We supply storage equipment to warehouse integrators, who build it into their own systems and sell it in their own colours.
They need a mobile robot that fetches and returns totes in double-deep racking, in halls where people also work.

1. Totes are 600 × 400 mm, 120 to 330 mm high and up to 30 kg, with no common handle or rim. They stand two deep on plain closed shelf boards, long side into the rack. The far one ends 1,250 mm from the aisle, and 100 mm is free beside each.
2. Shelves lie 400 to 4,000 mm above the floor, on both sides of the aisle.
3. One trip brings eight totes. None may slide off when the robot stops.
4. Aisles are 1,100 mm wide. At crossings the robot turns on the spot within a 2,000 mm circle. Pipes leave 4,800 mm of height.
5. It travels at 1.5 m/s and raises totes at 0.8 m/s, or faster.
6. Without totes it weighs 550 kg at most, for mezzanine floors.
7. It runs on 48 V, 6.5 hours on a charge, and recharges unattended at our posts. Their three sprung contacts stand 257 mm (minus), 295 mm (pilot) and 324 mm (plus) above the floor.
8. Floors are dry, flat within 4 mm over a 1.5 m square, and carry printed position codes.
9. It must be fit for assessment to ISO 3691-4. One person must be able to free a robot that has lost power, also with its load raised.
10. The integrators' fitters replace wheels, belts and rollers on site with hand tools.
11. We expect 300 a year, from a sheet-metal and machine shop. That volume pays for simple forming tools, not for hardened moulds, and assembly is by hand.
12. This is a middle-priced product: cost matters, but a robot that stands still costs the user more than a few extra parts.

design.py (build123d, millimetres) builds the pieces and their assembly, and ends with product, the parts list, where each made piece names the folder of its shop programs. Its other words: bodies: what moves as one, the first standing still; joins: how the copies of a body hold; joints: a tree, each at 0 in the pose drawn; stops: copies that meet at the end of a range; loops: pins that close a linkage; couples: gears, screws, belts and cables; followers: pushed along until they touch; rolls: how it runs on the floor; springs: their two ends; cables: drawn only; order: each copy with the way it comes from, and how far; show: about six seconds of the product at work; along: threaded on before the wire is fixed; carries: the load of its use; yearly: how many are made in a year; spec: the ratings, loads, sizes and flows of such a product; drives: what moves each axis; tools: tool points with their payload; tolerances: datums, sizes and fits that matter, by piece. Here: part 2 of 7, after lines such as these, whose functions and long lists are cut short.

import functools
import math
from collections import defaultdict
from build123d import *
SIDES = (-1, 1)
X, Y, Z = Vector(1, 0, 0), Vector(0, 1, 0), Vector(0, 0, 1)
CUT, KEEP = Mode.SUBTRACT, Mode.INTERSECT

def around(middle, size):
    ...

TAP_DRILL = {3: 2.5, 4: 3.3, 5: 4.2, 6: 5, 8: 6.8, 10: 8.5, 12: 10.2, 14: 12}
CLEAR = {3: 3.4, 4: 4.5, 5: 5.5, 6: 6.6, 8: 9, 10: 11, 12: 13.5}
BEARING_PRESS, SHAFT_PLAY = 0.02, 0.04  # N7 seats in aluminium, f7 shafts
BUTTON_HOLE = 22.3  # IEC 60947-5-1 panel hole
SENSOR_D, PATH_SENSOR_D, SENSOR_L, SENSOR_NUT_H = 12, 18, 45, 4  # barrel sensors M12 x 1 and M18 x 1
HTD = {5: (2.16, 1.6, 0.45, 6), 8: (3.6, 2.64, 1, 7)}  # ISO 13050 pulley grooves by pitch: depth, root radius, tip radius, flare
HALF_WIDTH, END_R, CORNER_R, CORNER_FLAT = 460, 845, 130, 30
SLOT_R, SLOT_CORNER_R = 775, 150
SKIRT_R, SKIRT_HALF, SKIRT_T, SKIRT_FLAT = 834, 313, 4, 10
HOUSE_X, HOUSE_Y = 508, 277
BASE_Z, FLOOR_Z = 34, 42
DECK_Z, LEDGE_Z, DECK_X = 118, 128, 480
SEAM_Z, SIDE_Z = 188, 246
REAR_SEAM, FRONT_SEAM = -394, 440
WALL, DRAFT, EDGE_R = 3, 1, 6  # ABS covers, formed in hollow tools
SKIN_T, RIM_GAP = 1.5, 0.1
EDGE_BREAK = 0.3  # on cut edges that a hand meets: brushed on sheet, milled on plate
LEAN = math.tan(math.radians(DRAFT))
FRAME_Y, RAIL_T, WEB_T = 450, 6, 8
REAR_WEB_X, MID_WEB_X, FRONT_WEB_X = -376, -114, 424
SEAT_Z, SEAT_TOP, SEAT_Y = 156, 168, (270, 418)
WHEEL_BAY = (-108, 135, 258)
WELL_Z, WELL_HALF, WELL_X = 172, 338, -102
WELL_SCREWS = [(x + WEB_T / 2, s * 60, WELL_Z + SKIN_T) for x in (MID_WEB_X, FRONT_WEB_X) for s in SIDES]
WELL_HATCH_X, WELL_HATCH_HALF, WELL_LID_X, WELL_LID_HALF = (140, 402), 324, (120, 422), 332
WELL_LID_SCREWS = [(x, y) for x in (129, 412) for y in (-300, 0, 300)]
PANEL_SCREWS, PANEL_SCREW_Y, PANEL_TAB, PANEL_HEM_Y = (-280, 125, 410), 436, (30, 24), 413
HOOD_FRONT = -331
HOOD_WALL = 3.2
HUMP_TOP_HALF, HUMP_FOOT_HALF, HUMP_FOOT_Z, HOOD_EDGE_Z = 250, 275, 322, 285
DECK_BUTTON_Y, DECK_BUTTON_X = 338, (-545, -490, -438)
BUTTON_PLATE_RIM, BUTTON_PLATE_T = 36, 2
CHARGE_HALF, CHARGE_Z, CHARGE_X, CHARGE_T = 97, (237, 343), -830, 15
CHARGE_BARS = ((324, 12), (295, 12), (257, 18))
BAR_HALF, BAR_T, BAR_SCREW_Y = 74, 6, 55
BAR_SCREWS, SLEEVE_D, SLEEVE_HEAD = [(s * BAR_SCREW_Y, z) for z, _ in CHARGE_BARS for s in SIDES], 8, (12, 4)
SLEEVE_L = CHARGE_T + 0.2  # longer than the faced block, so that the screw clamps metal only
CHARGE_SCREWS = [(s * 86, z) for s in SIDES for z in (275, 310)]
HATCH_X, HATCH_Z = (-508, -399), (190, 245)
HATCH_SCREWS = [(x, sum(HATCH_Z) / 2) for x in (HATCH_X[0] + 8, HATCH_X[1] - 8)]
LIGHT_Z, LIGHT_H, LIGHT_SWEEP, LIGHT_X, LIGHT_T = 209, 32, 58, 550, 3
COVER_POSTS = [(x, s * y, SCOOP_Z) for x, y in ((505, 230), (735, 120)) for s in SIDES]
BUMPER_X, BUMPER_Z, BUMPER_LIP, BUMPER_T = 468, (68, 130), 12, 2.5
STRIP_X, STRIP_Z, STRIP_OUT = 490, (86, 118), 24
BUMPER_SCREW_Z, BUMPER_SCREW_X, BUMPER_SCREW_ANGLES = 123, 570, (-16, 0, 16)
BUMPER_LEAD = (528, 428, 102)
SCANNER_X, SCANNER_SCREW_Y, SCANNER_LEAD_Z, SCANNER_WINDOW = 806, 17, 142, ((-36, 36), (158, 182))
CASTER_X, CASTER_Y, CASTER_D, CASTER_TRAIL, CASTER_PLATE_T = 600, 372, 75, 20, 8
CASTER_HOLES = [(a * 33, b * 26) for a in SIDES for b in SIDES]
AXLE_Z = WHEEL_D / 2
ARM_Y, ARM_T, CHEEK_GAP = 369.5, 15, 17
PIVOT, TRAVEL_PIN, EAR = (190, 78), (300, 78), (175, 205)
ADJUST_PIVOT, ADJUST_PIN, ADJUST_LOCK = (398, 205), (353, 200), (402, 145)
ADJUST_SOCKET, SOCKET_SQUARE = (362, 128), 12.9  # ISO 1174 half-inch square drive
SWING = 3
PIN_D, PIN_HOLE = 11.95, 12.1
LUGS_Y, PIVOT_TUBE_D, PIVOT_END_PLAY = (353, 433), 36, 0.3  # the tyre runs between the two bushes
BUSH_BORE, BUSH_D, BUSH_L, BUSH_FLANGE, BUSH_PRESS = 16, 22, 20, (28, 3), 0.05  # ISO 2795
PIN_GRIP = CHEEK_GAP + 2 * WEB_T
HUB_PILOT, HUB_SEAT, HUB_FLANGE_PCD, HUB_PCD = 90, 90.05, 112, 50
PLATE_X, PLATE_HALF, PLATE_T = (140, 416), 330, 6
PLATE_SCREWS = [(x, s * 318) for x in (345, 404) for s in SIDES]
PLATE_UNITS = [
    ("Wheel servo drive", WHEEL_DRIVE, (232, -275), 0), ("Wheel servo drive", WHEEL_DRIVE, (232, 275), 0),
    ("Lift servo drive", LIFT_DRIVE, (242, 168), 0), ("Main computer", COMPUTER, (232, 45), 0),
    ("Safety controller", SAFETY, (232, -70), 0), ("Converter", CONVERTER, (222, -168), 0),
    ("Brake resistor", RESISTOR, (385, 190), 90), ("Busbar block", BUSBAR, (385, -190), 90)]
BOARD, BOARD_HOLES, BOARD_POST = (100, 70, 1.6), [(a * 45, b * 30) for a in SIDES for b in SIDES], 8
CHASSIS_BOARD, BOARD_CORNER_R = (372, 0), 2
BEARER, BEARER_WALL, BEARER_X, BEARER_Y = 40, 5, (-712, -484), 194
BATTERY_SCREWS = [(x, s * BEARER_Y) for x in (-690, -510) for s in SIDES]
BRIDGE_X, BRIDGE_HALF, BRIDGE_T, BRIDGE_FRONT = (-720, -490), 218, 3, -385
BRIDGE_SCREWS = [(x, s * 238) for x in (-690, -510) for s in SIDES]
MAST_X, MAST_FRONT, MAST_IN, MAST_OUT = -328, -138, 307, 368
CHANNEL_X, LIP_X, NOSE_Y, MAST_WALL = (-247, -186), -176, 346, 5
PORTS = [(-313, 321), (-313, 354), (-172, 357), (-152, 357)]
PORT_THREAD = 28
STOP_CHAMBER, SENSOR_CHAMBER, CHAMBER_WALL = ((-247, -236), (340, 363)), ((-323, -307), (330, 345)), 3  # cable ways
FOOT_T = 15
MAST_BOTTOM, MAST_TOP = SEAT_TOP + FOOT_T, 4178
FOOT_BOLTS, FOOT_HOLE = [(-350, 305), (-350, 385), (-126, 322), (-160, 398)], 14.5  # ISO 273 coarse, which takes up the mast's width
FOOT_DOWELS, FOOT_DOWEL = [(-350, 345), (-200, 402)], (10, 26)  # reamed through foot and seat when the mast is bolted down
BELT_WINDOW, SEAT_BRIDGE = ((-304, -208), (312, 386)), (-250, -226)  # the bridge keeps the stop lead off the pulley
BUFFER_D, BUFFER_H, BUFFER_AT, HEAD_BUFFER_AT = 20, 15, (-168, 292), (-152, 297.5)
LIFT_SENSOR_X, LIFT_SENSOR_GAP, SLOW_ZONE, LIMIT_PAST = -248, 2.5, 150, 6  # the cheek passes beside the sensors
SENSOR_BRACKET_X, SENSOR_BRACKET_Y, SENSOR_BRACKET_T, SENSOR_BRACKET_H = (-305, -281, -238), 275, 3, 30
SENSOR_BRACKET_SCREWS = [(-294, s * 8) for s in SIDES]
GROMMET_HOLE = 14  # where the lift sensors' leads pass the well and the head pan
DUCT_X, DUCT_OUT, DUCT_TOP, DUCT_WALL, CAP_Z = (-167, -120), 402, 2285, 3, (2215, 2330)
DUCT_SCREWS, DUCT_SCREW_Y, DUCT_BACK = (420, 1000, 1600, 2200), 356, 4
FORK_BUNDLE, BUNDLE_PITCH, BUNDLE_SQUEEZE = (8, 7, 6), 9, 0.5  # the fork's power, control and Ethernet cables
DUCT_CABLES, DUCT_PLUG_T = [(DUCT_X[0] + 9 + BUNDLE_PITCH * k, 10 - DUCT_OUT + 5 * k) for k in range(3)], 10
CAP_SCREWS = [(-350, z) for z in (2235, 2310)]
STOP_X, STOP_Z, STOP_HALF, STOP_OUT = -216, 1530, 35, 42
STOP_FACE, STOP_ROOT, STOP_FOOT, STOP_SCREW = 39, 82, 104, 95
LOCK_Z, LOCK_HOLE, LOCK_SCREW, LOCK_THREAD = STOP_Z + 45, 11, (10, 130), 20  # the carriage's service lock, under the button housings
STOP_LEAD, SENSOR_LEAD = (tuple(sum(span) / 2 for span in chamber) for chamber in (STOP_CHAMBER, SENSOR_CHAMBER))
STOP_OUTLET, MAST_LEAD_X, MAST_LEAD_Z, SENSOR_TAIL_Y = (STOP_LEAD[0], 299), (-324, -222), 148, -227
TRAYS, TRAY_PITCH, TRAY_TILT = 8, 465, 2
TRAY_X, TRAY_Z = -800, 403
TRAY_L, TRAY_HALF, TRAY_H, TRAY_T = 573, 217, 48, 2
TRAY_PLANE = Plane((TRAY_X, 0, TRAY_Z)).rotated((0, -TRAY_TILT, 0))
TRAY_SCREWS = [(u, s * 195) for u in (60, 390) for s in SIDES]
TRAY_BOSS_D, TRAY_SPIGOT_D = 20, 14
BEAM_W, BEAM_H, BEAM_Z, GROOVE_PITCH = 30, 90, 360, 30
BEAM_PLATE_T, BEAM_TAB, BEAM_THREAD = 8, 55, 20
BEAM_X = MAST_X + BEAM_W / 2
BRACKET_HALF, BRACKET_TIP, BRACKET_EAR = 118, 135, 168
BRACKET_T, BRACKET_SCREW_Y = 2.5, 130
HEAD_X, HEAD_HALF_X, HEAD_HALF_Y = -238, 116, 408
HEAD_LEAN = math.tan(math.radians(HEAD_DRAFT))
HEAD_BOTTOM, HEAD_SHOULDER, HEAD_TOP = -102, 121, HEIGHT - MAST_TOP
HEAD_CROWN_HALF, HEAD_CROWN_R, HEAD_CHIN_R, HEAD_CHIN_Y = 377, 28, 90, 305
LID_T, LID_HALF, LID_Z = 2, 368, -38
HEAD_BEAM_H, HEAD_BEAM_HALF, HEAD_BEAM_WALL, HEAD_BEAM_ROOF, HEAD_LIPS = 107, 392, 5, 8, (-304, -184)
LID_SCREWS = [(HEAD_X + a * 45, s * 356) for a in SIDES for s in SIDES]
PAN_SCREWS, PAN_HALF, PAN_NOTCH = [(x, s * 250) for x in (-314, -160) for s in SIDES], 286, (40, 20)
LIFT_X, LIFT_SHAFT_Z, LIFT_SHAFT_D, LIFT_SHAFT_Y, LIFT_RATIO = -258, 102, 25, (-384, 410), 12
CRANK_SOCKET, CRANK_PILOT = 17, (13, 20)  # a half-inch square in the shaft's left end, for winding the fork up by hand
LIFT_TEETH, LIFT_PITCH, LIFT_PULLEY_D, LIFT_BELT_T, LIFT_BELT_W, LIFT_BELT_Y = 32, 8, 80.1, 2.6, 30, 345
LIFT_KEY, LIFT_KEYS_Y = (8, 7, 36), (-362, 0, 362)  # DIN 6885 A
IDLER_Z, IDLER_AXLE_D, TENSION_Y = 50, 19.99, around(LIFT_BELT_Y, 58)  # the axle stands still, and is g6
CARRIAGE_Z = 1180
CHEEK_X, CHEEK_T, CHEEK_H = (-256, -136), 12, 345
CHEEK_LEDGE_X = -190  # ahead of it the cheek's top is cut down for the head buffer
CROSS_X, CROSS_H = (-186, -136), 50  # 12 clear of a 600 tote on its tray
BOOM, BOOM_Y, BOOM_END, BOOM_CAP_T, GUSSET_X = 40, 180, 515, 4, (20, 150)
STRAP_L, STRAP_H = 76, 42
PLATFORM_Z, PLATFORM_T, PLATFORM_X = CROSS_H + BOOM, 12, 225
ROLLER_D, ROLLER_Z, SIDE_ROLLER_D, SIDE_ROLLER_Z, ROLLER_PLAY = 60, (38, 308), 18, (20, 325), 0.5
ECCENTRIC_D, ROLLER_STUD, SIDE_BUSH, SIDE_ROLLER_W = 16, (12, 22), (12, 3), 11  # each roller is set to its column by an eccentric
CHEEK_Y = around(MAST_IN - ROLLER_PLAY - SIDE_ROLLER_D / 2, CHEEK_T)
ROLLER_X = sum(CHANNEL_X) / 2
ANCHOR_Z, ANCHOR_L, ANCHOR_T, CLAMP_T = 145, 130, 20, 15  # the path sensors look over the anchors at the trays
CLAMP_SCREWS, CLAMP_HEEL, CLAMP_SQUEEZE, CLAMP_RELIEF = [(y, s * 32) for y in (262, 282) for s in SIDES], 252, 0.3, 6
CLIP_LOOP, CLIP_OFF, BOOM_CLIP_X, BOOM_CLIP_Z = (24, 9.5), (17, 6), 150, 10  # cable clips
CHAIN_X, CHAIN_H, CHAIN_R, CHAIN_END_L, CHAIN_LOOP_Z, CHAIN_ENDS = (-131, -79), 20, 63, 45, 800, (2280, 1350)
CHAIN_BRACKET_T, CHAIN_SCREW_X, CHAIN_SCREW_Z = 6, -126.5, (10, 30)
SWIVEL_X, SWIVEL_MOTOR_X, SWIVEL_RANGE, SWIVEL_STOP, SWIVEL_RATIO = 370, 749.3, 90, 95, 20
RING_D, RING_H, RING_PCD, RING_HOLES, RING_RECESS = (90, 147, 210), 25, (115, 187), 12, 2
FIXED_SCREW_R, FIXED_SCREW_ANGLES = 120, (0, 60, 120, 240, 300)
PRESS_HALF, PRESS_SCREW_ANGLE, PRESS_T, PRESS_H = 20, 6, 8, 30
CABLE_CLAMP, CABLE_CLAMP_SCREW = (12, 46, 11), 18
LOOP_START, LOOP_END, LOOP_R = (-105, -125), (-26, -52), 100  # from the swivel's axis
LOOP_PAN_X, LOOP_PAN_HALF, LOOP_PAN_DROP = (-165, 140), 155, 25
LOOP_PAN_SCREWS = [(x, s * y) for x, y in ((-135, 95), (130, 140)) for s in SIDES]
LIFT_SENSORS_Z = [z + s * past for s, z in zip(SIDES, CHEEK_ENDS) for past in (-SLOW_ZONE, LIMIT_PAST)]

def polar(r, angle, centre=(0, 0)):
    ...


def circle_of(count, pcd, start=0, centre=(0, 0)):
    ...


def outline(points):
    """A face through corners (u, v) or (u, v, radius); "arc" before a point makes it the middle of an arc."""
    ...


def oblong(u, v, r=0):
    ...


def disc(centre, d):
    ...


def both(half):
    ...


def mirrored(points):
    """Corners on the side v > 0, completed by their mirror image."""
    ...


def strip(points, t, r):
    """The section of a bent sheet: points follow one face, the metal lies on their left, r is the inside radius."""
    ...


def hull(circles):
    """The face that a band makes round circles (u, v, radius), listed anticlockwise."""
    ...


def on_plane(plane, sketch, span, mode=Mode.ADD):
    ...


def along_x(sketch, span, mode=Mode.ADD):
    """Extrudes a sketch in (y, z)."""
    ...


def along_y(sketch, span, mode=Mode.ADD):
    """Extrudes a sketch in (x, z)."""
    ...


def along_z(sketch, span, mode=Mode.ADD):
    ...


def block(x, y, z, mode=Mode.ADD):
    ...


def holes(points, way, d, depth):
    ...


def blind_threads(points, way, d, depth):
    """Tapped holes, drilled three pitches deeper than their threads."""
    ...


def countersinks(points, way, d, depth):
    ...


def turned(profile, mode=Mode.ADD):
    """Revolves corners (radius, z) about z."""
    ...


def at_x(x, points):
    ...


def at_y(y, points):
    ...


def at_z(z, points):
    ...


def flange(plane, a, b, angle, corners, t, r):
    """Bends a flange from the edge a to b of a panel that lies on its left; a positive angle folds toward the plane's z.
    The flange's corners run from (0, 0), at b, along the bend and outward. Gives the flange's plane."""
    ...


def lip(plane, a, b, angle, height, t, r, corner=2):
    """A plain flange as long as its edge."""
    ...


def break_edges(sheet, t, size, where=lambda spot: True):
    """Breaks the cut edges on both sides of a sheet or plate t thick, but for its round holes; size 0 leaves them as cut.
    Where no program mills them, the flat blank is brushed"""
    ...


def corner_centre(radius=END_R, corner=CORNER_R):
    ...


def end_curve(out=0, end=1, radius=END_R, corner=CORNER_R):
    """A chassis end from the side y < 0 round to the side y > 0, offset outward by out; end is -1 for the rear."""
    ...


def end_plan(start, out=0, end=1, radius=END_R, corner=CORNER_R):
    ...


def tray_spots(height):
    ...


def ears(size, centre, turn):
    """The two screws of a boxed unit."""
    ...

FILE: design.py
def make_skirt(edge=EDGE_BREAK):
    sweep = math.degrees(math.asin(SKIRT_HALF / SKIRT_R) - SKIRT_FLAT / SKIRT_R)
    rim = lambda r, s: [polar(SKIRT_FLAT, -s * (sweep + 90), polar(r, -s * sweep)), polar(r, -s * sweep), "arc", (r, 0), polar(r, s * sweep), polar(SKIRT_FLAT, s * (sweep + 90), polar(r, s * sweep))]
    with BuildPart() as skirt:
        along_z(outline(rim(SKIRT_R + SKIRT_T, 1) + rim(SKIRT_R, -1)), (BASE_Z, DECK_Z))
        break_edges(skirt.part, SKIRT_T, edge)
    return skirt.part


def bumper_screws(out):
    """Place and outward way of each screw of the front bumper rail."""
    arc = [(Vector(*polar(END_R + out, a), BUMPER_SCREW_Z), Vector(*polar(1, a))) for a in BUMPER_SCREW_ANGLES]
    return arc + [(Vector(BUMPER_SCREW_X, s * (HALF_WIDTH + out), BUMPER_SCREW_Z), s * Y) for s in SIDES]


CASTER_SCREWS = [(CASTER_X + x, s * CASTER_Y + y) for s in SIDES for x, y in CASTER_HOLES]
DECK_T = LEDGE_Z - DECK_Z


def deck_plate():
    """A caster deck as it lies at the front."""
    step = [(HOUSE_X, HALF_WIDTH), (HOUSE_X, FRAME_Y), (DECK_X, FRAME_Y)]
    along_z(outline([(x, -y) for x, y in reversed(step)] + end_curve() + step), (DECK_Z, LEDGE_Z))
    holes(at_z(DECK_Z, CASTER_SCREWS), Z, CLEAR[8], DECK_T)
    holes([(SCANNER_X, s * SCANNER_SCREW_Y, DECK_Z) for s in SIDES], Z, CLEAR[4], DECK_T)
    holes([(*BUMPER_LEAD[:2], DECK_Z)], Z, 14, DECK_T)
    for spot, way in bumper_screws(0):
        blind_threads([spot], -way, 4, 9)


def make_front_deck():
    with BuildPart() as deck:
        deck_plate()
        holes([(x, y, DECK_Z) for x, y, _ in COVER_POSTS], Z, 5, DECK_T)
    return deck.part


def make_rear_deck():
    with BuildPart() as deck:
        deck_plate()
        along_z(oblong((DECK_X - 20, 590), both(78), 10), (DECK_Z, LEDGE_Z), CUT)
        holes([(-x, y, DECK_Z) for x, y in BRIDGE_SCREWS], Z, 6, DECK_T)
    return deck.part


def slot_wall(wall, start, edge):
    """The wall behind a scanner slot, as it stands at the front, with its legs down to the base from x = start."""
    along_z(end_plan(start, 0, 1, SLOT_R, SLOT_CORNER_R), (BASE_Z - SKIN_T, SEAM_Z - RIM_GAP))
    along_z(end_plan(start - 1, -SKIRT_T, 1, SLOT_R, SLOT_CORNER_R), (0, SEAM_Z), CUT)
    block((HOUSE_X, END_R), both(500), (0, LEDGE_Z), CUT)
    break_edges(wall.part, SKIRT_T, edge)
    holes([(SLOT_R - 10, 0, SCANNER_LEAD_Z)], X, 12, 20)
    along_x(oblong(*SCANNER_WINDOW, 4), around(SLOT_R, 20), CUT)


def make_front_slot_wall(edge=EDGE_BREAK):
    with BuildPart() as wall:
        slot_wall(wall, FRONT_SEAM, edge)
    return wall.part


def make_rear_slot_wall(edge=EDGE_BREAK):
    with BuildPart() as wall:
        slot_wall(wall, -REAR_SEAM - 4, edge)
    return wall.part


def make_hinge_cheek():
    start = TRAVEL_PIN[0] - 60
    with BuildPart() as cheek:
        along_y(outline([(start, FLOOR_Z), (FRONT_WEB_X - 4, FLOOR_Z), (FRONT_WEB_X - 4, 225, 12), (376, 225, 12), (376, 106, 8), (start, 106, 20)]), around(0, WEB_T))
        holes(at_y(-WEB_T, [TRAVEL_PIN, ADJUST_PIVOT]), Y, PIN_HOLE, 2 * WEB_T)
        holes(at_y(-WEB_T, [ADJUST_LOCK]), Y, CLEAR[12], 2 * WEB_T)
    return cheek.part


def make_pivot_lug():
    x, top = PIVOT[0], PIVOT[1] + 22
    with BuildPart() as lug:
        along_y(outline([(x - 30, FLOOR_Z), (x + 30, FLOOR_Z), (x + 20, top, 15), (x - 20, top, 15)]), around(0, WEB_T))
        holes(at_y(-WEB_T, [PIVOT]), Y, BUSH_BORE, 2 * WEB_T)
    return lug.part


def box_section(w, h, wall):
    return oblong(around(0, w), around(0, h), 2 * wall) - oblong(around(0, w - 2 * wall), around(0, h - 2 * wall), wall)


def make_battery_bearer():
    with BuildPart() as bearer:
        along_x(box_section(BEARER, BEARER, BEARER_WALL), BEARER_X)
        holes([(x, 0, BEARER / 2) for x, _ in BATTERY_SCREWS[::2]], -Z, 5, BEARER_WALL + 1)
    return bearer.part


# ---------------------------------------------------------------- chassis sheet and trim

def side_panel(side):
    start, inner = REAR_SEAM + 5, WELL_HALF - SKIN_T
    section = [(PANEL_HEM_Y, BASE_Z - SKIN_T), (HALF_WIDTH, BASE_Z - SKIN_T), (HALF_WIDTH, SIDE_Z), (inner, SIDE_Z)]
    notch = [(start - 1, 456), (start, 456), (HOOD_FRONT + 1, 456 + start - HOOD_FRONT - 1), (HOOD_FRONT + 1, MAST_OUT + 2, 2)]
    if side < 0:
        notch += [(DUCT_X[0] + 5, MAST_OUT + 2), (DUCT_X[0] + 5, DUCT_OUT - 5, 3), (DUCT_X[1] - 5, DUCT_OUT - 5, 3), (DUCT_X[1] - 5, 300)]
    else:
        notch += [(MAST_FRONT + 2, MAST_OUT + 2, 2), (MAST_FRONT + 2, 300)]
    along_x(strip(section, SKIN_T, SKIN_T), (start, FRONT_SEAM - 1))
    along_z(outline(notch + [(start - 1, 300)]), (SIDE_Z - 5, SIDE_Z + 1), CUT)
    along_z(oblong(WHEEL_BAY[:2], (300, FRAME_Y - 2), 5), (0, BASE_Z + 1), CUT)
    holes([(x, PANEL_SCREW_Y, SIDE_Z) for x in PANEL_SCREWS], -Z, 7, SKIN_T)


def make_left_side_panel(edge=EDGE_BREAK):
    with BuildPart() as panel:
        side_panel(1)
        break_edges(panel.part, SKIN_T, edge)
    return panel.part


def make_right_side_panel(edge=EDGE_BREAK):
    with BuildPart() as panel:
        side_panel(-1)
        break_edges(panel.part, SKIN_T, edge)
        mirror(about=Plane.XZ, mode=Mode.REPLACE)
    return panel.part


HUMP_END_X, HUMP_END_SCREWS, WELL_LEAD = -280, [(-265, s * 150) for s in SIDES], (-124, -240)
HUMP_FLANK = [(SEAT_Y[0] - 3, HUMP_FOOT_Z), (HUMP_TOP_HALF - 8, 410)]
HUMP_END_TOP, HUMP_CAP_SCREW_X, HUMP_CAP_SCREWS = 413, -312, (0.2, 0.8)
CLINCH_HOLE = 6.4


def make_well_tub(edge=EDGE_BREAK):
    t, half, narrow, front = SKIN_T, WELL_HALF - 2 * SKIN_T, SEAT_Y[0] - 2, FRONT_SEAM - 1 - 2 * SKIN_T
    floor = Plane.XY.offset(WELL_Z)
    with BuildPart() as tub:
        on_plane(floor, outline(mirrored([(HOOD_FRONT + 2, narrow, 3), (WELL_X, narrow, 3), (WELL_X, half), (front - 3, half), (front - 3, half - 3), (front, half - 3)])), (0, t))
        lip(floor, (WELL_X, -half), (front - 3, -half), 90, SIDE_Z - WELL_Z - 3 * t, t, t)
        lip(floor, (front - 3, half), (WELL_X, half), 90, SIDE_Z - WELL_Z - 3 * t, t, t)
        lip(floor, (front, 3 - half), (front, half - 3), 90, 20, t, t)
        holes(WELL_SCREWS, -Z, 7, t)
        holes(at_z(WELL_Z, HUMP_END_SCREWS + WELL_LID_SCREWS), Z, CLINCH_HOLE, t)
        holes([(LIFT_SENSOR_X, SENSOR_TAIL_Y, WELL_Z)], Z, GROMMET_HOLE, t)
        on_plane(floor, oblong(WELL_HATCH_X, both(WELL_HATCH_HALF), 12), (0, t), CUT)
        on_plane(floor, oblong(around(WELL_LEAD[0], 32), (-narrow - 20, WELL_LEAD[1] + 22), 12), (0, t), CUT)
        break_edges(tub.part, t, edge)
    return tub.part


def make_well_lid(edge=EDGE_BREAK):
    """Over the drives, the controllers and the branch fuses."""
    with BuildPart() as lid:
        along_z(oblong(WELL_LID_X, both(WELL_LID_HALF), 8), (0, SKIN_T))
        holes(at_z(0, WELL_LID_SCREWS), Z, 7, SKIN_T)
        break_edges(lid.part, SKIN_T, edge)
    return lid.part


def hump_flank(s, share, out):
    """A point so far up a flank of the hump end, and so far out from its edge; and the way out."""
    low, high = (Vector(HUMP_CAP_SCREW_X, s * y, z) for y, z in HUMP_FLANK)
    way = (high - low).normalized().cross(X) * s
    return low + (high - low) * share + way * out, way


def hump_screws(out):
    return [hump_flank(s, share, out) for s in SIDES for share in HUMP_CAP_SCREWS]


def make_hump_end(edge=EDGE_BREAK):
    t, foot, top = SKIN_T, WELL_Z + 3 * SKIN_T, HUMP_END_TOP
    face = Plane.YZ.offset(HUMP_END_X - t)
    (low, knee), (high, shoulder) = HUMP_FLANK
    depth = HUMP_END_X - HOOD_FRONT - 2 * t - 4
    with BuildPart() as cover:
        on_plane(face, outline([(-low, foot), (low, foot), (low, knee), (high, shoulder), (high - 3, shoulder), (high - 3, top), (3 - high, top), (3 - high, shoulder), (-high, shoulder), (-low, knee)]), (0, t))
        lip(face, (-low, foot), (low, foot), 90, 22, t, t)
        lip(face, (high - 3, top), (3 - high, top), -90, depth, t, t)
        lip(face, (low, knee), (high, shoulder), -90, depth, t, t)
        lip(face, (-high, shoulder), (-low, knee), -90, depth, t, t)
        holes(at_z(WELL_Z, HUMP_END_SCREWS), Z, 7, 4)
        for spot, way in hump_screws(t):
            holes([spot], way, CLINCH_HOLE, t)
        break_edges(cover.part, t, edge, lambda spot: not math.isclose(spot.Z, shoulder))  # but for the two bend reliefs
    return cover.part


def make_hump_cap(edge=EDGE_BREAK):
    """Closes the gap between the hump end and the hood."""
    t = SKIN_T
    low, high = (hump_flank(1, share, 2 * t)[0] for share in (0, 1))
    top = HUMP_END_TOP + 2 * t
    corner = low.Y + (high.Y - low.Y) * (top - low.Z) / (high.Z - low.Z)
    with BuildPart() as cap:
        along_x(strip([(-low.Y, low.Z), (-corner, top), (corner, top), (low.Y, low.Z)], t, 3 * t), (HOOD_FRONT + 1, HUMP_END_X))
        for spot, way in hump_screws(2 * t):
            holes([spot], way, 7, t)
        break_edges(cap.part, t, edge)
    return cap.part


def make_battery_bridge():
    """Carries the bottom tray through the hood, and the charging block."""
    t, top = BRIDGE_T, TRAY_PLANE.offset(-HOOD_WALL - BRIDGE_T)
    half, nose = BRIDGE_HALF - 2 * t, CHARGE_HALF + 12
    u = lambda x, z=TRAY_Z: top.to_local_coords(Vector(x, 0, z)).X
    rear, front, tip = u(BRIDGE_X[0] - 40), u(BRIDGE_FRONT), u(CHARGE_X + CHARGE_T + 2 * t, TRAY_Z - 3 * t)
    with BuildPart() as bridge:
        on_plane(top, outline(mirrored([(tip, nose), (tip + 10, nose), (rear, half), (front, half)])), (0, t))
        for s in SIDES:
            a, b = ((rear, -half), (front, -half)) if s < 0 else ((front, half), (rear, half))
            leg = lip(top, a, b, -90, 10, t, t, 0)
            local = lambda x, z: tuple(leg.to_local_coords(Vector(x, s * (half + t), z)))[:2]
            feet = sorted(local(x, LEDGE_Z + 2 * t) for x in BRIDGE_X)
            on_plane(leg, outline([(0, 10), (front - rear, 10), feet[1], feet[0]]), (0, t))
            lip(leg, feet[1], feet[0], 90, 30, t, t, 4)
        lip(top, (tip, nose), (tip, -nose), TRAY_TILT - 90, TRAY_Z - CHARGE_Z[0], t, t, 6)
        holes(tray_spots(0), -TRAY_PLANE.z_dir, CLINCH_HOLE, HOOD_WALL + t + 1)
        holes(at_z(LEDGE_Z, BRIDGE_SCREWS), Z, 8, t)
        holes(at_x(CHARGE_X, CHARGE_SCREWS), X, CLEAR[5], 30)
        along_x(oblong(both(BAR_SCREW_Y + 14), (CHARGE_BARS[2][0] - 10, CHARGE_BARS[0][0] + 12), 6), (CHARGE_X, CHARGE_X + 30), CUT)
    return bridge.part


def make_charging_block():
    with BuildPart() as body:
        along_x(oblong(both(CHARGE_HALF + 6), (CHARGE_Z[0] - 6, CHARGE_Z[1] + 6), 6), (0, CHARGE_T))
        holes(at_x(0, BAR_SCREWS), X, SLEEVE_D + 0.2, CHARGE_T)
        holes(at_x(0, CHARGE_SCREWS), X, 5, CHARGE_T)
    return body.part


def make_contact_bar(height):
    with BuildPart() as bar:
        along_x(oblong(both(BAR_HALF), around(0, height), 3), (-BAR_T, 0))
        holes([(0, s * BAR_SCREW_Y, 0) for s in SIDES], -X, 5, BAR_T)
    return bar.part


def make_contact_sleeve():
    """Carries the current and the screw's force through the plastic block."""
    (head, head_h), r, bore = SLEEVE_HEAD, SLEEVE_D / 2, CLEAR[5] / 2
    with BuildPart() as sleeve:
        turned([(bore, -head_h), (head / 2, -head_h), (head / 2, 0), (r, 0), (r, SLEEVE_L - 0.3), (r - 0.3, SLEEVE_L), (bore, SLEEVE_L)])
    return sleeve.part


def make_button_plate():
    """Spreads a blow on a deck's buttons over the hood."""
    with BuildPart() as plate:
        along_z(oblong((DECK_BUTTON_X[0] - BUTTON_PLATE_RIM, DECK_BUTTON_X[-1] + BUTTON_PLATE_RIM), both(BUTTON_PLATE_RIM), 15), (-BUTTON_PLATE_T, 0))
        holes([(x, 0, 0) for x in DECK_BUTTON_X], -Z, BUTTON_HOLE, BUTTON_PLATE_T)
    return plate.part


def make_hatch():
    with BuildPart() as hatch:
        along_z(oblong(HATCH_X, (HATCH_Z[0] - SEAM_Z, HATCH_Z[1] - SEAM_Z), 4), (0, 1))
        holes([(x, z - SEAM_Z, 0) for x, z in HATCH_SCREWS], Z, CLEAR[3], 1)
    return hatch.part


LIGHT_R = CORNER_R - (LIGHT_Z - LIGHT_H / 2 - SEAM_Z) * LEAN + 0.05


def corner_band(radii, start, sweep):
    """A band round a chassis corner, about the corner's centre: straight from x = start, then through sweep."""
    rim = lambda r: [(start - corner_centre()[0], r), (0, r), "arc", polar(r, 90 - sweep / 2), polar(r, 90 - sweep)]
    back = rim(radii[0])
    return outline(rim(radii[1]) + [back[4], "arc", back[3], back[1], back[0]])


def make_light_lens():
    r = LIGHT_H / 2
    tip = Plane(origin=(0, 0, 0), x_dir=Vector(*polar(1, -LIGHT_SWEEP)), z_dir=Vector(*polar(1, 90 - LIGHT_SWEEP)))
    start = LIGHT_X - corner_centre()[0]
    rounding = lambda u, s: outline([(u - s * r, r), "arc", (u, 0), (u - s * r, -r), (u - s * r, -r - 1), (u + s * 2, -r - 1), (u + s * 2, r + 1), (u - s * r, r + 1)])
    with BuildPart() as lens:
        along_z(corner_band((LIGHT_R, LIGHT_R + LIGHT_T), LIGHT_X, LIGHT_SWEEP), both(r))
        along_y(rounding(start + 0.1, -1), (0, 200), CUT)
        on_plane(tip, rounding(-0.1, 1), (100, 200), CUT)
    return lens.part


def make_light_strip():
    with BuildPart() as leds:
        along_z(corner_band((LIGHT_R - 2, LIGHT_R), LIGHT_X + 22, LIGHT_SWEEP - 16), both(5))
    return leds.part


def make_bumper_rail():
    with BuildPart() as rail:
        along_z(end_plan(BUMPER_X, BUMPER_LIP), BUMPER_Z)
        along_z(end_plan(BUMPER_X - 1, 0), BUMPER_Z, CUT)
        along_z(end_plan(BUMPER_X - 1, BUMPER_LIP + 1) - end_plan(BUMPER_X - 2, BUMPER_T), (BUMPER_Z[0] + BUMPER_T, BUMPER_Z[1] - BUMPER_T), CUT)
        for spot, way in bumper_screws(BUMPER_T + 1):
            holes([spot], -way, 5, BUMPER_T + 2)
        holes([(BUMPER_LEAD[0], HALF_WIDTH - 1, BUMPER_LEAD[2])], Y, 8, BUMPER_T + 2)
    return rail.part


def strip_length():
    """Along the safety edge's glued foot."""
    return sum(edge.length for edge in end_plan(STRIP_X, BUMPER_T).edges() if edge.center().X > STRIP_X + 1)


def make_bumper_strip():
    with BuildPart() as edge:
        along_z(end_plan(STRIP_X, STRIP_OUT), STRIP_Z)
        fillet([e for e in edge.edges().filter_by(Plane.XY) if e.center().X > STRIP_X + 1], 9)
        along_z(end_plan(STRIP_X - 1, BUMPER_T), STRIP_Z, CUT)
    return edge.part


def make_bumper_cap():
    """Closes an end of the safety edge; y = 0 lies on the rail."""
    with BuildPart() as cap:
        along_x(outline([(0, STRIP_Z[0]), (STRIP_OUT - BUMPER_T, STRIP_Z[0], 6), (STRIP_OUT - BUMPER_T, STRIP_Z[1], 6), (0, STRIP_Z[1])]), around(0, STRIP_X - BUMPER_X))
    return cap.part


def make_electrical_plate():
    with BuildPart() as plate:
        along_z(oblong(PLATE_X, both(PLATE_HALF), 5), (0, PLATE_T))
        holes(at_z(0, PLATE_SCREWS), Z, CLEAR[5], PLATE_T)
        holes(at_z(0, [p for _, *unit in PLATE_UNITS for p in ears(*unit)]), Z, 4, PLATE_T)
        holes([(CHASSIS_BOARD[0] + v, CHASSIS_BOARD[1] + u, 0) for u, v in BOARD_HOLES], Z, 3, PLATE_T)
    return plate.part


def make_io_board():
    with BuildPart() as board:
        along_z(oblong(around(0, BOARD[0]), around(0, BOARD[1]), BOARD_CORNER_R), (0, BOARD[2]))
        holes(at_z(0, BOARD_HOLES), Z, 3.2, BOARD[2])
    return board.part


# ---------------------------------------------------------------- suspension

def make_swing_arm(edge=EDGE_BREAK):
    play = 2 * math.dist(PIVOT, TRAVEL_PIN) * math.sin(math.radians(SWING / 2))
    span = around(0, ARM_T)
    with BuildPart() as arm:
        along_y(hull([(0, AXLE_Z, 68), (*PIVOT, 24)]), span)
        along_y(hull([(*PIVOT, 30), (*TRAVEL_PIN, 27)]), span)
        along_y(hull([(PIVOT[0] - 20, PIVOT[1] + 12, 32), (*EAR, 15)]), span)
        holes([(0, span[0], AXLE_Z)], Y, HUB_SEAT, ARM_T)
        holes(at_y(span[0], circle_of(6, HUB_FLANGE_PCD, 0, (0, AXLE_Z))), Y, CLEAR[6], ARM_T)
        holes(at_y(span[0], [PIVOT]), Y, PIVOT_TUBE_D + 0.2, ARM_T)
        holes(at_y(span[0], [EAR]), Y, PIN_HOLE, ARM_T)
        holes(at_y(span[0], [TRAVEL_PIN]), Y, round(PIN_D + 2 * play, 1), ARM_T)
        break_edges(arm.part, ARM_T, edge)
    return arm.part

def make_adjusting_arm():
    """Swung past centre, the absorber presses its toe on the front web. A 300 bar in its square frees and seats it with 100 N."""
    span = around(0, ARM_T)
    with BuildPart() as arm:
        along_y(hull([(*ADJUST_PIN, 15), (*ADJUST_PIVOT, 17)]), span)
        along_y(hull([(*ADJUST_PIVOT, 18), (*ADJUST_LOCK, FRONT_WEB_X - ADJUST_LOCK[0])]), span)
        along_y(hull([(*ADJUST_SOCKET, 17), (*ADJUST_LOCK, 17)]), span)
        along_y(oblong(*(around(v, SOCKET_SQUARE) for v in ADJUST_SOCKET)), span, CUT)
        holes(at_y(span[0], [ADJUST_PIN, ADJUST_PIVOT]), Y, PIN_HOLE, ARM_T)
        holes(at_y(span[0], [ADJUST_LOCK]), Y, 12, ARM_T)
    return arm.part


PIVOT_TUBE_L = LUGS_Y[1] - LUGS_Y[0] - 2 * (PIVOT_END_PLAY + BUSH_FLANGE[1])


def make_pivot_tube():
    """Welded through the swing arm, and then reamed for its two bushes."""
    r, end = PIVOT_TUBE_D / 2, PIVOT_TUBE_L / 2
    with BuildPart() as tube:
        turned(mirrored([(BUSH_D / 2, end), (r - 0.5, end), (r, end - 0.5)]))
    return tube.part


def make_pivot_bush():
    """z = 0 lies under its flange."""
    r, bore, (flange_d, t) = (BUSH_D + BUSH_PRESS) / 2, (BUSH_BORE + 0.02) / 2, BUSH_FLANGE
    with BuildPart() as bush:
        turned([(bore, t - BUSH_L), (r - 0.5, t - BUSH_L), (r, t - BUSH_L + 0.5), (r, 0), (flange_d / 2, 0), (flange_d / 2, t), (bore + 0.5, t), (bore, t - 0.5)])
    return bush.part


# Headed pins: shank, head and grip, then the groove, thickness and outside of the DIN 6799 clip
HINGE_PIN = (PIN_D, 16, PIN_GRIP, 9, 1.1, 18.5)
PIVOT_PIN = (BUSH_BORE - 0.03, 20, LUGS_Y[1] - LUGS_Y[0] + 2 * WEB_T, 12, 1.3, 23)
PIN_HEAD_H = 3


def pin_marks(pin):
    """Both sides of the clip's groove, and the tip."""
    _, _, grip, _, t, _ = pin
    return grip + 0.4, grip + 0.45 + t, grip + 5


def make_headed_pin(pin):
    r, head, _, root, *_ = (size / 2 for size in pin)
    start, end, tip = pin_marks(pin)
    with BuildPart() as bolt:
        turned([(0, -PIN_HEAD_H), (head, -PIN_HEAD_H), (head, 0), (r, 0), (r, start), (root, start), (root, end), (r, end), (r, tip - 1), (r - 1, tip), (0, tip)])
    return bolt.part


# ---------------------------------------------------------------- mast

BEAM_LEVELS = [BEAM_Z + k * TRAY_PITCH for k in range(1, TRAYS)]
BEAM_HALF = MAST_IN - BEAM_PLATE_T
SENSOR_BRACKET_SPOTS = [(x, level + z) for level in LIFT_SENSORS_Z for x, z in SENSOR_BRACKET_SCREWS]


def column_section():
    """The left column in (x, y): an open channel for rollers and belt, a hollow for the belt's return, two cable ways, four screw ports."""
    floor, boss, way = MAST_OUT - MAST_WALL, PORTS[0][0] + 9, (STOP_CHAMBER[0][1] + CHAMBER_WALL, STOP_CHAMBER[1][0] - CHAMBER_WALL)
    section = outline([(MAST_X, MAST_IN, 2), (CHANNEL_X[0], MAST_IN, 1), (CHANNEL_X[0], way[1], 1), (*way, 2), (way[0], floor, 1), (CHANNEL_X[1], floor, 1), (CHANNEL_X[1], MAST_IN, 1),
                       (LIP_X, MAST_IN, 2), (LIP_X, NOSE_Y, 2), (MAST_FRONT, NOSE_Y, 2), (MAST_FRONT, MAST_OUT, 2), (MAST_X, MAST_OUT, 2)])
    hollows = [oblong((boss, CHANNEL_X[0] - 7), (MAST_IN + 6, floor), 2), oblong(*STOP_CHAMBER, 1), oblong(*SENSOR_CHAMBER, 2)]
    return section - hollows - [disc(p, TAP_DRILL[10]) for p in PORTS]


def column():
    along_z(column_section(), (MAST_BOTTOM, MAST_TOP))
    holes(at_z(MAST_BOTTOM, PORTS), Z, 10, PORT_THREAD)
    holes(at_z(MAST_TOP, PORTS), -Z, 10, PORT_THREAD)
    holes([(BEAM_X, MAST_IN, z + s * BEAM_TAB) for z in BEAM_LEVELS for s in SIDES], Y, 6, 13)
    holes([(STOP_X, MAST_OUT, STOP_Z + s * STOP_SCREW) for s in SIDES], -Y, 4, MAST_WALL + 1)
    holes([(STOP_LEAD[0], MAST_OUT, STOP_Z)], -Y, 9, MAST_WALL + 1)
    holes([(LOCK_X, MAST_OUT, LOCK_Z)], -Y, LOCK_HOLE, MAST_WALL + 1)


def make_left_column():
    with BuildPart() as left:
        column()
    return left.part


def make_right_column():
    with BuildPart() as right:
        column()
        mirror(about=Plane.XZ, mode=Mode.REPLACE)
        holes([(MAST_FRONT, -DUCT_SCREW_Y, z) for z in DUCT_SCREWS], -X, 4, 13)
        blind_threads(at_x(MAST_X, CAP_SCREWS), X, 4, 6)
        holes(at_y(-MAST_IN, SENSOR_BRACKET_SPOTS), -Y, 4, 7)
    return right.part


def make_column_foot():
    """Open toward the middle, where the carriage comes down on its buffer."""
    span, (rear, front), (inner, outer) = around(0, FOOT_T), (REAR_WEB_X + WEB_T, MID_WEB_X + 4), (SEAT_Y[0] + 8, SEAT_Y[1] - 2)
    (start, end), (_, back) = BELT_WINDOW
    with BuildPart() as foot:
        along_z(outline([(rear, inner, 8), (start, inner, 8), (start, back, 8), (end, back, 8), (end, MAST_IN, 8), (front, MAST_IN, 8), (front, outer, 8), (rear, outer, 8)]), span)
        for spots, d in ((PORTS, CLEAR[10]), (FOOT_BOLTS, FOOT_HOLE), (FOOT_DOWELS, FOOT_DOWEL[0]), ([SENSOR_LEAD], 9)):
            holes(at_z(span[0], spots), Z, d, FOOT_T)
    return foot.part


def make_sensor_bracket():
    """Reaches round the side rollers to hold a lift sensor beside the cheek's way."""
    t, (heel, web, toe) = SENSOR_BRACKET_T, SENSOR_BRACKET_X
    with BuildPart() as bracket:
        along_z(strip([(heel, MAST_IN - t), (web, MAST_IN - t), (web, SENSOR_BRACKET_Y), (toe, SENSOR_BRACKET_Y)], t, t), around(0, SENSOR_BRACKET_H))
        holes(at_y(MAST_IN, SENSOR_BRACKET_SCREWS), -Y, CLEAR[4], t)
        holes([(LIFT_SENSOR_X, SENSOR_BRACKET_Y, 0)], Y, SENSOR_D + 0.5, t)
    return bracket.part


GROOVE = [(-1, 4.1), (2.2, 4.1), (2.2, 8.2), (5, 8.2), (9, 3.5)]  # slot 8: depth, half width


def beam_section():
    """A 30 x 90 slotted profile in (x, z)."""
    groove, levels = mirrored(GROOVE), [k * GROOVE_PITCH for k in (-1, 0, 1)]
    slots = [outline([(s * (BEAM_W / 2 - d), z + w) for d, w in groove]) for s in SIDES for z in levels]
    slots += [outline([(w, s * (BEAM_H / 2 - d)) for d, w in groove]) for s in SIDES]
    cores = [disc((0, z), TAP_DRILL[8]) for z in levels] + [oblong(both(12.5), around(s * GROOVE_PITCH / 2, 8), 2) for s in SIDES]
    return oblong(around(0, BEAM_W), around(0, BEAM_H), 2) - slots - cores


def make_cross_beam():
    with BuildPart() as beam:
        along_y(beam_section(), both(BEAM_HALF))
        for s in SIDES:
            holes([(0, s * BEAM_HALF, k * GROOVE_PITCH) for k in SIDES], -s * Y, 8, BEAM_THREAD)
    return beam.part


def make_beam_end_plate():
    """z = 0 lies on the column."""
    with BuildPart() as plate:
        along_z(oblong(around(0, BEAM_W), both(BEAM_TAB + 10), 5), (0, BEAM_PLATE_T))
        countersinks([(0, s * GROOVE_PITCH, 0) for s in SIDES], Z, 8, BEAM_PLATE_T)
        holes([(0, s * BEAM_TAB, 0) for s in SIDES], Z, CLEAR[6], BEAM_PLATE_T)
    return plate.part


def tray():
    t, half = TRAY_T, TRAY_HALF - 2 * TRAY_T
    rear, rise, run = 2 * t, TRAY_H - 2 * t, TRAY_L - 3 * t
    along_z(outline(mirrored([(rear, half - t), (rear + t, half - t), (rear + t, half), (TRAY_L, half)])), (0, t))
    flange(Plane.XY, (rear + t, -half), (TRAY_L, -half), 90, [(0, 0), (run, 0), (TRAY_L, 3), (TRAY_L, rise), (0, rise, 3)], t, t)
    flange(Plane.XY, (TRAY_L, half), (rear + t, half), 90, [(0, 0), (run, 0), (run, rise, 3), (-3 * t, rise), (-3 * t, 3)], t, t)
    width, wing = 2 * (half - t), 2 * t - 0.4
    flange(Plane.XY, (rear, half - t), (rear, t - half), 90, [(0, 0), (width, 0), (width + wing, 3), (width + wing, rise), (-wing, rise), (-wing, 3)], t, t)


def clear_of_reliefs(spot):
    """Leaves out the bend reliefs in a tray's two rear corners."""
    return max(spot.X, spot.Z) > 4 * TRAY_T


def make_tray(edge=EDGE_BREAK):
    with BuildPart() as shelf:
        tray()
        break_edges(shelf.part, TRAY_T, edge, clear_of_reliefs)
    return shelf.part


def make_bottom_tray(edge=EDGE_BREAK):
    with BuildPart() as shelf:
        tray()
        break_edges(shelf.part, TRAY_T, edge, clear_of_reliefs)
        holes(at_z(0, TRAY_SCREWS), Z, TRAY_SPIGOT_D + 0.2, TRAY_T)
    return shelf.part


def make_tray_boss():
    """Welded flush into the bottom tray, it sinks a screw's head under the sliding floor, and stands on the bridge through the hood."""
    r, spigot, low = TRAY_BOSS_D / 2, TRAY_SPIGOT_D / 2, -HOOD_WALL - RIM_GAP
    with BuildPart() as boss:
        turned([(0, low), (r, low), (r, 0), (spigot, 0), (spigot, TRAY_T), (0, TRAY_T)])
        countersinks([(0, 0, TRAY_T)], -Z, 5, TRAY_T - low)
    return boss.part


def bracket_screws():
    """Where the screws of the lowest level would enter the beam."""
    return [Vector(MAST_X, s * BRACKET_SCREW_Y, BEAM_Z + k * GROOVE_PITCH) for s in SIDES for k in (0, 1)]


def make_tray_bracket(edge=EDGE_BREAK):
    """In the tray's coordinates; its two ears stand upright against the cross beam."""
    t, half, top = BRACKET_T, BRACKET_HALF - 2 * BRACKET_T, Plane.XY.offset(-BRACKET_T)
    root = lambda z, back=0: TRAY_PLANE.to_local_coords(Vector(MAST_X - 2 * t - back, 0, z))
    high, low = BEAM_Z + GROOVE_PITCH + 15, BEAM_Z - 15
    upper, lower, neck, heel = root(high), root(low), root(high, 3), root(low, 30)
    end = neck.X
    with BuildPart() as bracket:
        on_plane(top, oblong((BRACKET_TIP, end), both(half)) - oblong((BRACKET_TIP + 30, end - 30), both(half - 28), 15), (0, t))
        for s in SIDES:
            a, b = ((BRACKET_TIP, -half), (end, -half)) if s < 0 else ((end, half), (BRACKET_TIP, half))
            web = lip(top, a, b, -90, 7, t, t, 0)
            local = lambda u, z: tuple(web.to_local_coords(Vector(u, s * (half + t), z)))[:2]
            ear = [local(upper.X, upper.Z), local(lower.X, lower.Z)]
            on_plane(web, outline([local(BRACKET_TIP, -2 * t - 7), local(end, -2 * t - 7), local(end, neck.Z), *ear, local(heel.X, heel.Z)]), (0, t))
            lip(web, *(ear[::-1] if s < 0 else ear), 90, BRACKET_EAR - BRACKET_HALF - t, t, t, 5)
        holes([TRAY_PLANE.to_local_coords(p) for p in bracket_screws()], -X.rotate(Axis.Y, TRAY_TILT), CLEAR[6], t + 1)
        break_edges(bracket.part, t, edge)
    return bracket.part


def duct_room(out=0):
    return oblong((DUCT_X[0] + 2 - out, DUCT_X[1] - 2 + out), (2 - DUCT_OUT - out, out - MAST_OUT - DUCT_BACK), 1 + out)


def duct_section():
    w = DUCT_WALL
    outer = outline([(DUCT_X[0], -MAST_OUT, 1), (DUCT_X[0], -DUCT_OUT, 2), (DUCT_X[1], -DUCT_OUT, 2), (DUCT_X[1], -MAST_OUT, 1),
                     (MAST_FRONT + w, -MAST_OUT, 1), (MAST_FRONT + w, -NOSE_Y - 2, 1), (MAST_FRONT, -NOSE_Y - 2, 1), (MAST_FRONT, -MAST_OUT)])
    return outer - duct_room()


def make_cable_duct(edge=EDGE_BREAK):
    with BuildPart() as duct:
        along_z(duct_section(), (SIDE_Z + 0.5, DUCT_TOP))
        holes([(MAST_FRONT, -DUCT_SCREW_Y, z) for z in DUCT_SCREWS], X, CLEAR[5], DUCT_WALL)
        holes([(CHAIN_SCREW_X, -MAST_OUT, CHAIN_ENDS[0] - z) for z in CHAIN_SCREW_Z], -Y, 4, DUCT_BACK)
        if edge:
            chamfer(duct.faces().filter_by(Axis.Z).edges(), edge)
    return duct.part


def make_duct_plug():
    """Pressed into the duct's top, it grips the cables that hang there, and keeps them off the edge. They go in through its slits.."""
    with BuildPart() as plug:
        along_z(duct_room(BUNDLE_SQUEEZE / 2), (-DUCT_PLUG_T, 0))
        for (x, y), d in zip(DUCT_CABLES, FORK_BUNDLE):
            along_z(disc((x, y), d - BUNDLE_SQUEEZE) + oblong(around(x, 2), (y, -MAST_OUT)), (-DUCT_PLUG_T, 0), CUT)
    return plug.part


def make_duct_cap():
    t, face = SKIN_T, Plane.XZ.offset(DUCT_OUT - SKIN_T)
    rear, front, step = MAST_X + t, DUCT_X[1] - 2 * t, DUCT_X[0] - 0.5
    low, high, sill = CAP_Z[0] + 2 * t, CAP_Z[1] - 2 * t, DUCT_TOP + 0.5
    depth = DUCT_OUT - MAST_OUT - 2 * t - 0.5
    with BuildPart() as cap:
        on_plane(face, outline([(rear + 2, low), (step, low), (step, sill), (front, sill), (front, high - 2), (front - 2, high - 2), (front - 2, high),
                                (rear + 2, high), (rear + 2, high - 2), (rear, high - 2), (rear, low + 2), (rear + 2, low + 2)]), (0, t))
        lip(face, (rear + 2, low), (step, low), -90, depth, t, t, 1)
        lip(face, (front - 2, high), (rear + 2, high), -90, depth, t, t, 1)
        lip(face, (front, sill), (front, high - 2), -90, depth - 10, t, t, 1)
        lip(face, (rear, high - 2), (rear, low + 2), -90, depth + 28, t, t)
        holes(at_x(MAST_X, CAP_SCREWS), -X, 5, t)
    return cap.part


def make_button_housing():
    """z = 0 lies on the column, and y is upright."""
    t, half = SKIN_T, STOP_HALF - 2 * SKIN_T
    section = [(STOP_FOOT, t), (STOP_ROOT, t), (STOP_FACE, STOP_OUT)]
    face, run, drop = Plane.XY.offset(STOP_OUT - t), STOP_FACE - 3, STOP_OUT - 2 * t - 0.5
    wing = [(0, 0), (2 * run, 0), (2 * run + 5, 1), (run + STOP_ROOT, drop), (run - STOP_ROOT, drop), (-5, 1)]
    with BuildPart() as housing:
        along_x(strip(section + [(-y, z) for y, z in reversed(section)], t, t), both(half))
        for s in SIDES:
            flange(face, (s * half, -s * run), (s * half, s * run), -90, wing, t, t)
        holes([(0, 0, STOP_OUT)], -Z, BUTTON_HOLE, t)
        holes([(0, s * STOP_SCREW, 0) for s in SIDES], Z, 5, t)
    return housing.part


# ---------------------------------------------------------------- head

def head_beam_section():
    w, top, roof, lip_t = HEAD_BEAM_WALL, HEAD_BEAM_H, HEAD_BEAM_H - HEAD_BEAM_ROOF, 6
    return outline([(HEAD_LIPS[0], 0, 1), (HEAD_LIPS[0], lip_t, 1), (MAST_X + w, lip_t, 0.5), (MAST_X + w, roof, 3), (MAST_FRONT - w, roof, 3), (MAST_FRONT - w, lip_t, 0.5),
                    (HEAD_LIPS[1], lip_t, 1), (HEAD_LIPS[1], 0, 1), (MAST_FRONT, 0, 2), (MAST_FRONT, top, 6), (MAST_X, top, 6), (MAST_X, 0, 2)])


BOTH_PORTS = [(x, s * y) for s in SIDES for x, y in PORTS]
TENSION_SCREWS = [(LIFT_X, s * y) for s in SIDES for y in TENSION_Y]


def make_head_beam():
    with BuildPart() as beam:
        along_y(head_beam_section(), both(HEAD_BEAM_HALF))
        holes(at_z(0, BOTH_PORTS), Z, CLEAR[10], 6)
        holes(at_z(HEAD_BEAM_H, BOTH_PORTS), -Z, 17, HEAD_BEAM_ROOF + 4)
        holes(at_z(HEAD_BEAM_H, TENSION_SCREWS), -Z, CLEAR[8], HEAD_BEAM_ROOF)
        holes(at_z(HEAD_BEAM_H, LID_SCREWS), -Z, 5, HEAD_BEAM_ROOF)
        holes(at_z(0, PAN_SCREWS), Z, 5, 6)
        holes([(HEAD_BUFFER_AT[0], s * HEAD_BUFFER_AT[1], 0) for s in SIDES], Z, 6, 6)
        holes([(SENSOR_LEAD[0], -SENSOR_LEAD[1], 0)], Z, 9, 6)
    return beam.part


def make_head_lid(edge=EDGE_BREAK):
    half = lambda z: HEAD_HALF_X - (z - HEAD_BOTTOM) * HEAD_LEAN + 0.2
    top = HEAD_TOP - LID_T
    section = [(HEAD_X - half(LID_Z), LID_Z), (HEAD_X - half(top), top), (HEAD_X + half(top), top), (HEAD_X + half(LID_Z), LID_Z)]
    with BuildPart() as lid:
        along_y(strip(section, LID_T, HEAD_CROWN_R), both(LID_HALF))
        along_x(oblong(both(LID_HALF), (LID_Z + 1, HEAD_TOP + 40), 25), around(HEAD_X, 300), KEEP)
        break_edges(lid.part, LID_T, edge)
        holes(at_z(HEAD_TOP, LID_SCREWS), -Z, 6.5, LID_T)
    return lid.part


def make_head_pan(edge=EDGE_BREAK):
    with BuildPart() as pan:
        along_z(oblong(around(HEAD_X, 2 * (HEAD_HALF_X - WALL - 1)), both(PAN_HALF), 3), (0, LID_T))
        for s in SIDES:
            along_z(oblong(around(ROLLER_X, PAN_NOTCH[0]), around(s * PAN_HALF, PAN_NOTCH[1]), 4), (0, LID_T), CUT)
        holes(at_z(0, PAN_SCREWS), Z, 6.5, LID_T)
        holes([(LIFT_SENSOR_X, SENSOR_TAIL_Y, 0)], Z, GROMMET_HOLE, LID_T)
        break_edges(pan.part, LID_T, edge)
    return pan.part


# ---------------------------------------------------------------- lift drive

IDLER_W, IDLER_FLANGE_D, IDLER_BEARING = 38, 88, (20, 47, 14)  # 6204
IDLER_SEAT_D, IDLER_BORE, IDLER_CHEEK = IDLER_BEARING[1] - BEARING_PRESS, 41, 3
AXLE_SPAN = (TENSION_Y[0] - 10, TENSION_Y[1] + 10)
CIRCLIPS = {20: (19, 1.3, 1.2), 12: (11.5, 1.1, 1)}  # DIN 471: the groove's diameter and width, and the ring's thickness
CIRCLIP_GROOVE = CIRCLIPS[20][:2]


def keyway(key, d, y):
    """A sunk DIN 6885 A keyway on top of a shaft along y."""
    width, height, length = key
    along_z(hull([(0, y - (length - width) / 2, width / 2), (0, y + (length - width) / 2, width / 2)]), (key_floor(key, d), d), CUT)


def key_floor(key, d):
    return d / 2 - {8: 4, 5: 3}[key[0]]


def make_lift_shaft():
    r, (start, end) = (LIFT_SHAFT_D - SHAFT_PLAY) / 2, LIFT_SHAFT_Y
    with BuildPart() as shaft:
        revolve(outline([(0, start), (r - 1, start), (r, start + 1), (r, end - 1), (r - 1, end), (0, end)]), Axis.Y)
        holes([(0, end, 0)], -Y, *CRANK_PILOT)
        along_y(oblong(around(0, SOCKET_SQUARE), around(0, SOCKET_SQUARE)), (end - CRANK_SOCKET, end), CUT)
        for y in LIFT_KEYS_Y:
            keyway(LIFT_KEY, LIFT_SHAFT_D, y)
    return shaft.part


def make_idler_axle():
    r, (a, b) = IDLER_AXLE_D / 2, (y - LIFT_BELT_Y for y in AXLE_SPAN)
    with BuildPart() as axle:
        turned([(0, a), (r - 1, a), (r, a + 1), (r, b - 1), (r - 1, b), (0, b)])
        for s in SIDES:
            along_z(disc((0, 0), 3 * r) - disc((0, 0), CIRCLIP_GROOVE[0]), around(s * (IDLER_W + CIRCLIP_GROOVE[1]) / 2, CIRCLIP_GROOVE[1]), CUT)
        holes([(-r, 0, y - LIFT_BELT_Y) for y in TENSION_Y], X, 8, 2 * r)
    return axle.part


# ---------------------------------------------------------------- carriage

BELT_FRONT = LIFT_X + LIFT_PULLEY_D / 2 + LIFT_BELT_T
ANCHOR_END = LIFT_BELT_Y + LIFT_BELT_W / 2
CLAMP_Y, LOCK_X = (CLAMP_HEEL, ANCHOR_END), BELT_FRONT + ANCHOR_T / 2
CLAMP_STEP, CLAMP_STEP_Y = LIFT_BELT_T - CLAMP_SQUEEZE, LIFT_BELT_Y - LIFT_BELT_W / 2 - 1
CLAMP_TEETH, CLAMP_RELIEF_DEPTH = [(k - 7.5) * LIFT_PITCH for k in range(16)], CLAMP_STEP + HTD[LIFT_PITCH][0] + 0.2
CHAIN_BRACKET_Z = (CHAIN_ENDS[1] - CARRIAGE_Z - CHAIN_END_L, CHAIN_ENDS[1] - CARRIAGE_Z)
RING_INNER_SCREWS, RING_OUTER_SCREWS = (circle_of(RING_HOLES, pcd, 180 / RING_HOLES) for pcd in RING_PCD)
HUB_DOWELS = circle_of(2, RING_PCD[0], 90)
FIXED_SCREWS = [polar(FIXED_SCREW_R, a) for a in FIXED_SCREW_ANGLES]
PRESS_SCREWS = [polar(FIXED_SCREW_R, 180 + s * PRESS_SCREW_ANGLE) for s in SIDES]
PRESS_X = (-152, -110)
SINK_D, SINK, FIXED_BORE, RING_SEAT_D = 10, 5.5, RING_D[2] + 0.2, RING_D[2] + 0.06


def on_swivel(points):
    return [(SWIVEL_X + x, y) for x, y in points]


def clamp_screws(centre):
    return [(centre[0], centre[1] + s * CABLE_CLAMP_SCREW) for s in SIDES]


def make_carriage_cheek(edge=EDGE_BREAK):
    span, (rear, front), ledge = around(0, CHEEK_T), CHEEK_X, CHEEK_H - BUFFER_H
    with BuildPart() as cheek:
        along_y(outline([(rear, 0, 3), (front, 0, 3), (front, ledge, 3), (CHEEK_LEDGE_X, ledge, 3), (CHEEK_LEDGE_X, CHEEK_H, 3), (rear, CHEEK_H, 3)]), span)
        holes([(ROLLER_X, span[0], z) for z in ROLLER_Z], Y, ECCENTRIC_D, CHEEK_T)
        along_y(oblong((BELT_FRONT - CLAMP_T - 4, BELT_FRONT + ANCHOR_T), around(ANCHOR_Z, ANCHOR_L + 6), 3), span, CUT)
        blind_threads([(CHEEK_X[0], 0, z) for z in SIDE_ROLLER_Z], X, 6, 13)
        break_edges(cheek.part, CHEEK_T, edge)
    return cheek.part


def make_carriage_beam():
    with BuildPart() as beam:
        along_y(box_section(CROSS_X[1] - CROSS_X[0], CROSS_H, 4), both(CHEEK_Y[0]))
    return beam.part


def make_beam_strap():
    """Stiffens the beam's joint with a cheek."""
    with BuildPart() as strap:
        along_x(oblong(around(0, STRAP_L), around(0, STRAP_H), 2), (-RAIL_T, 0))
    return strap.part


def make_carriage_boom():
    with BuildPart() as boom:
        along_x(box_section(BOOM, BOOM, 3), (CROSS_X[0], BOOM_END))
        holes([(BOOM_CLIP_X, BOOM / 2, BOOM_CLIP_Z)], -Y, 3, 4)
    return boom.part


def make_boom_gusset():
    with BuildPart() as gusset:
        along_y(outline([(CROSS_X[1], 8), (GUSSET_X[0], 8, 30), (GUSSET_X[1], CROSS_H - 4), (GUSSET_X[1], CROSS_H), (CROSS_X[1], CROSS_H)]), around(0, RAIL_T))
    return gusset.part


def make_carriage_nose(edge=EDGE_BREAK):
    with BuildPart() as nose:
        along_x(oblong(both(BOOM_Y + BOOM / 2), around(0, BOOM), 6), (0, BOOM_CAP_T))
        break_edges(nose.part, BOOM_CAP_T, edge)
    return nose.part


def make_swivel_platform():
    """The ring's seat is milled when the carriage is welded."""
    with BuildPart() as platform:
        along_z(oblong((PLATFORM_X, BOOM_END), both(BOOM_Y - BOOM / 2)), (-PLATFORM_T, 0))
        holes([(SWIVEL_X, 0, 0)], -Z, RING_D[1] + 4, PLATFORM_T)
        holes([(SWIVEL_X, 0, 0)], -Z, RING_SEAT_D, RING_RECESS)
        holes(at_z(0, on_swivel(RING_OUTER_SCREWS)), -Z, 8, PLATFORM_T)
        holes(at_z(0, on_swivel(FIXED_SCREWS + PRESS_SCREWS + LOOP_PAN_SCREWS)), -Z, 5, PLATFORM_T)
        holes(at_z(0, on_swivel(clamp_screws(LOOP_START))), -Z, 4, PLATFORM_T)
    return platform.part


def make_loop_pan(edge=EDGE_BREAK):
    """The cables' loop lies on it, between the booms."""
    with BuildPart() as pan:
        along_z(oblong(LOOP_PAN_X, both(LOOP_PAN_HALF), 8), (-LID_T, 0))
        holes(at_z(0, LOOP_PAN_SCREWS), -Z, 6.5, LID_T)
        break_edges(pan.part, LID_T, edge)
    return pan.part
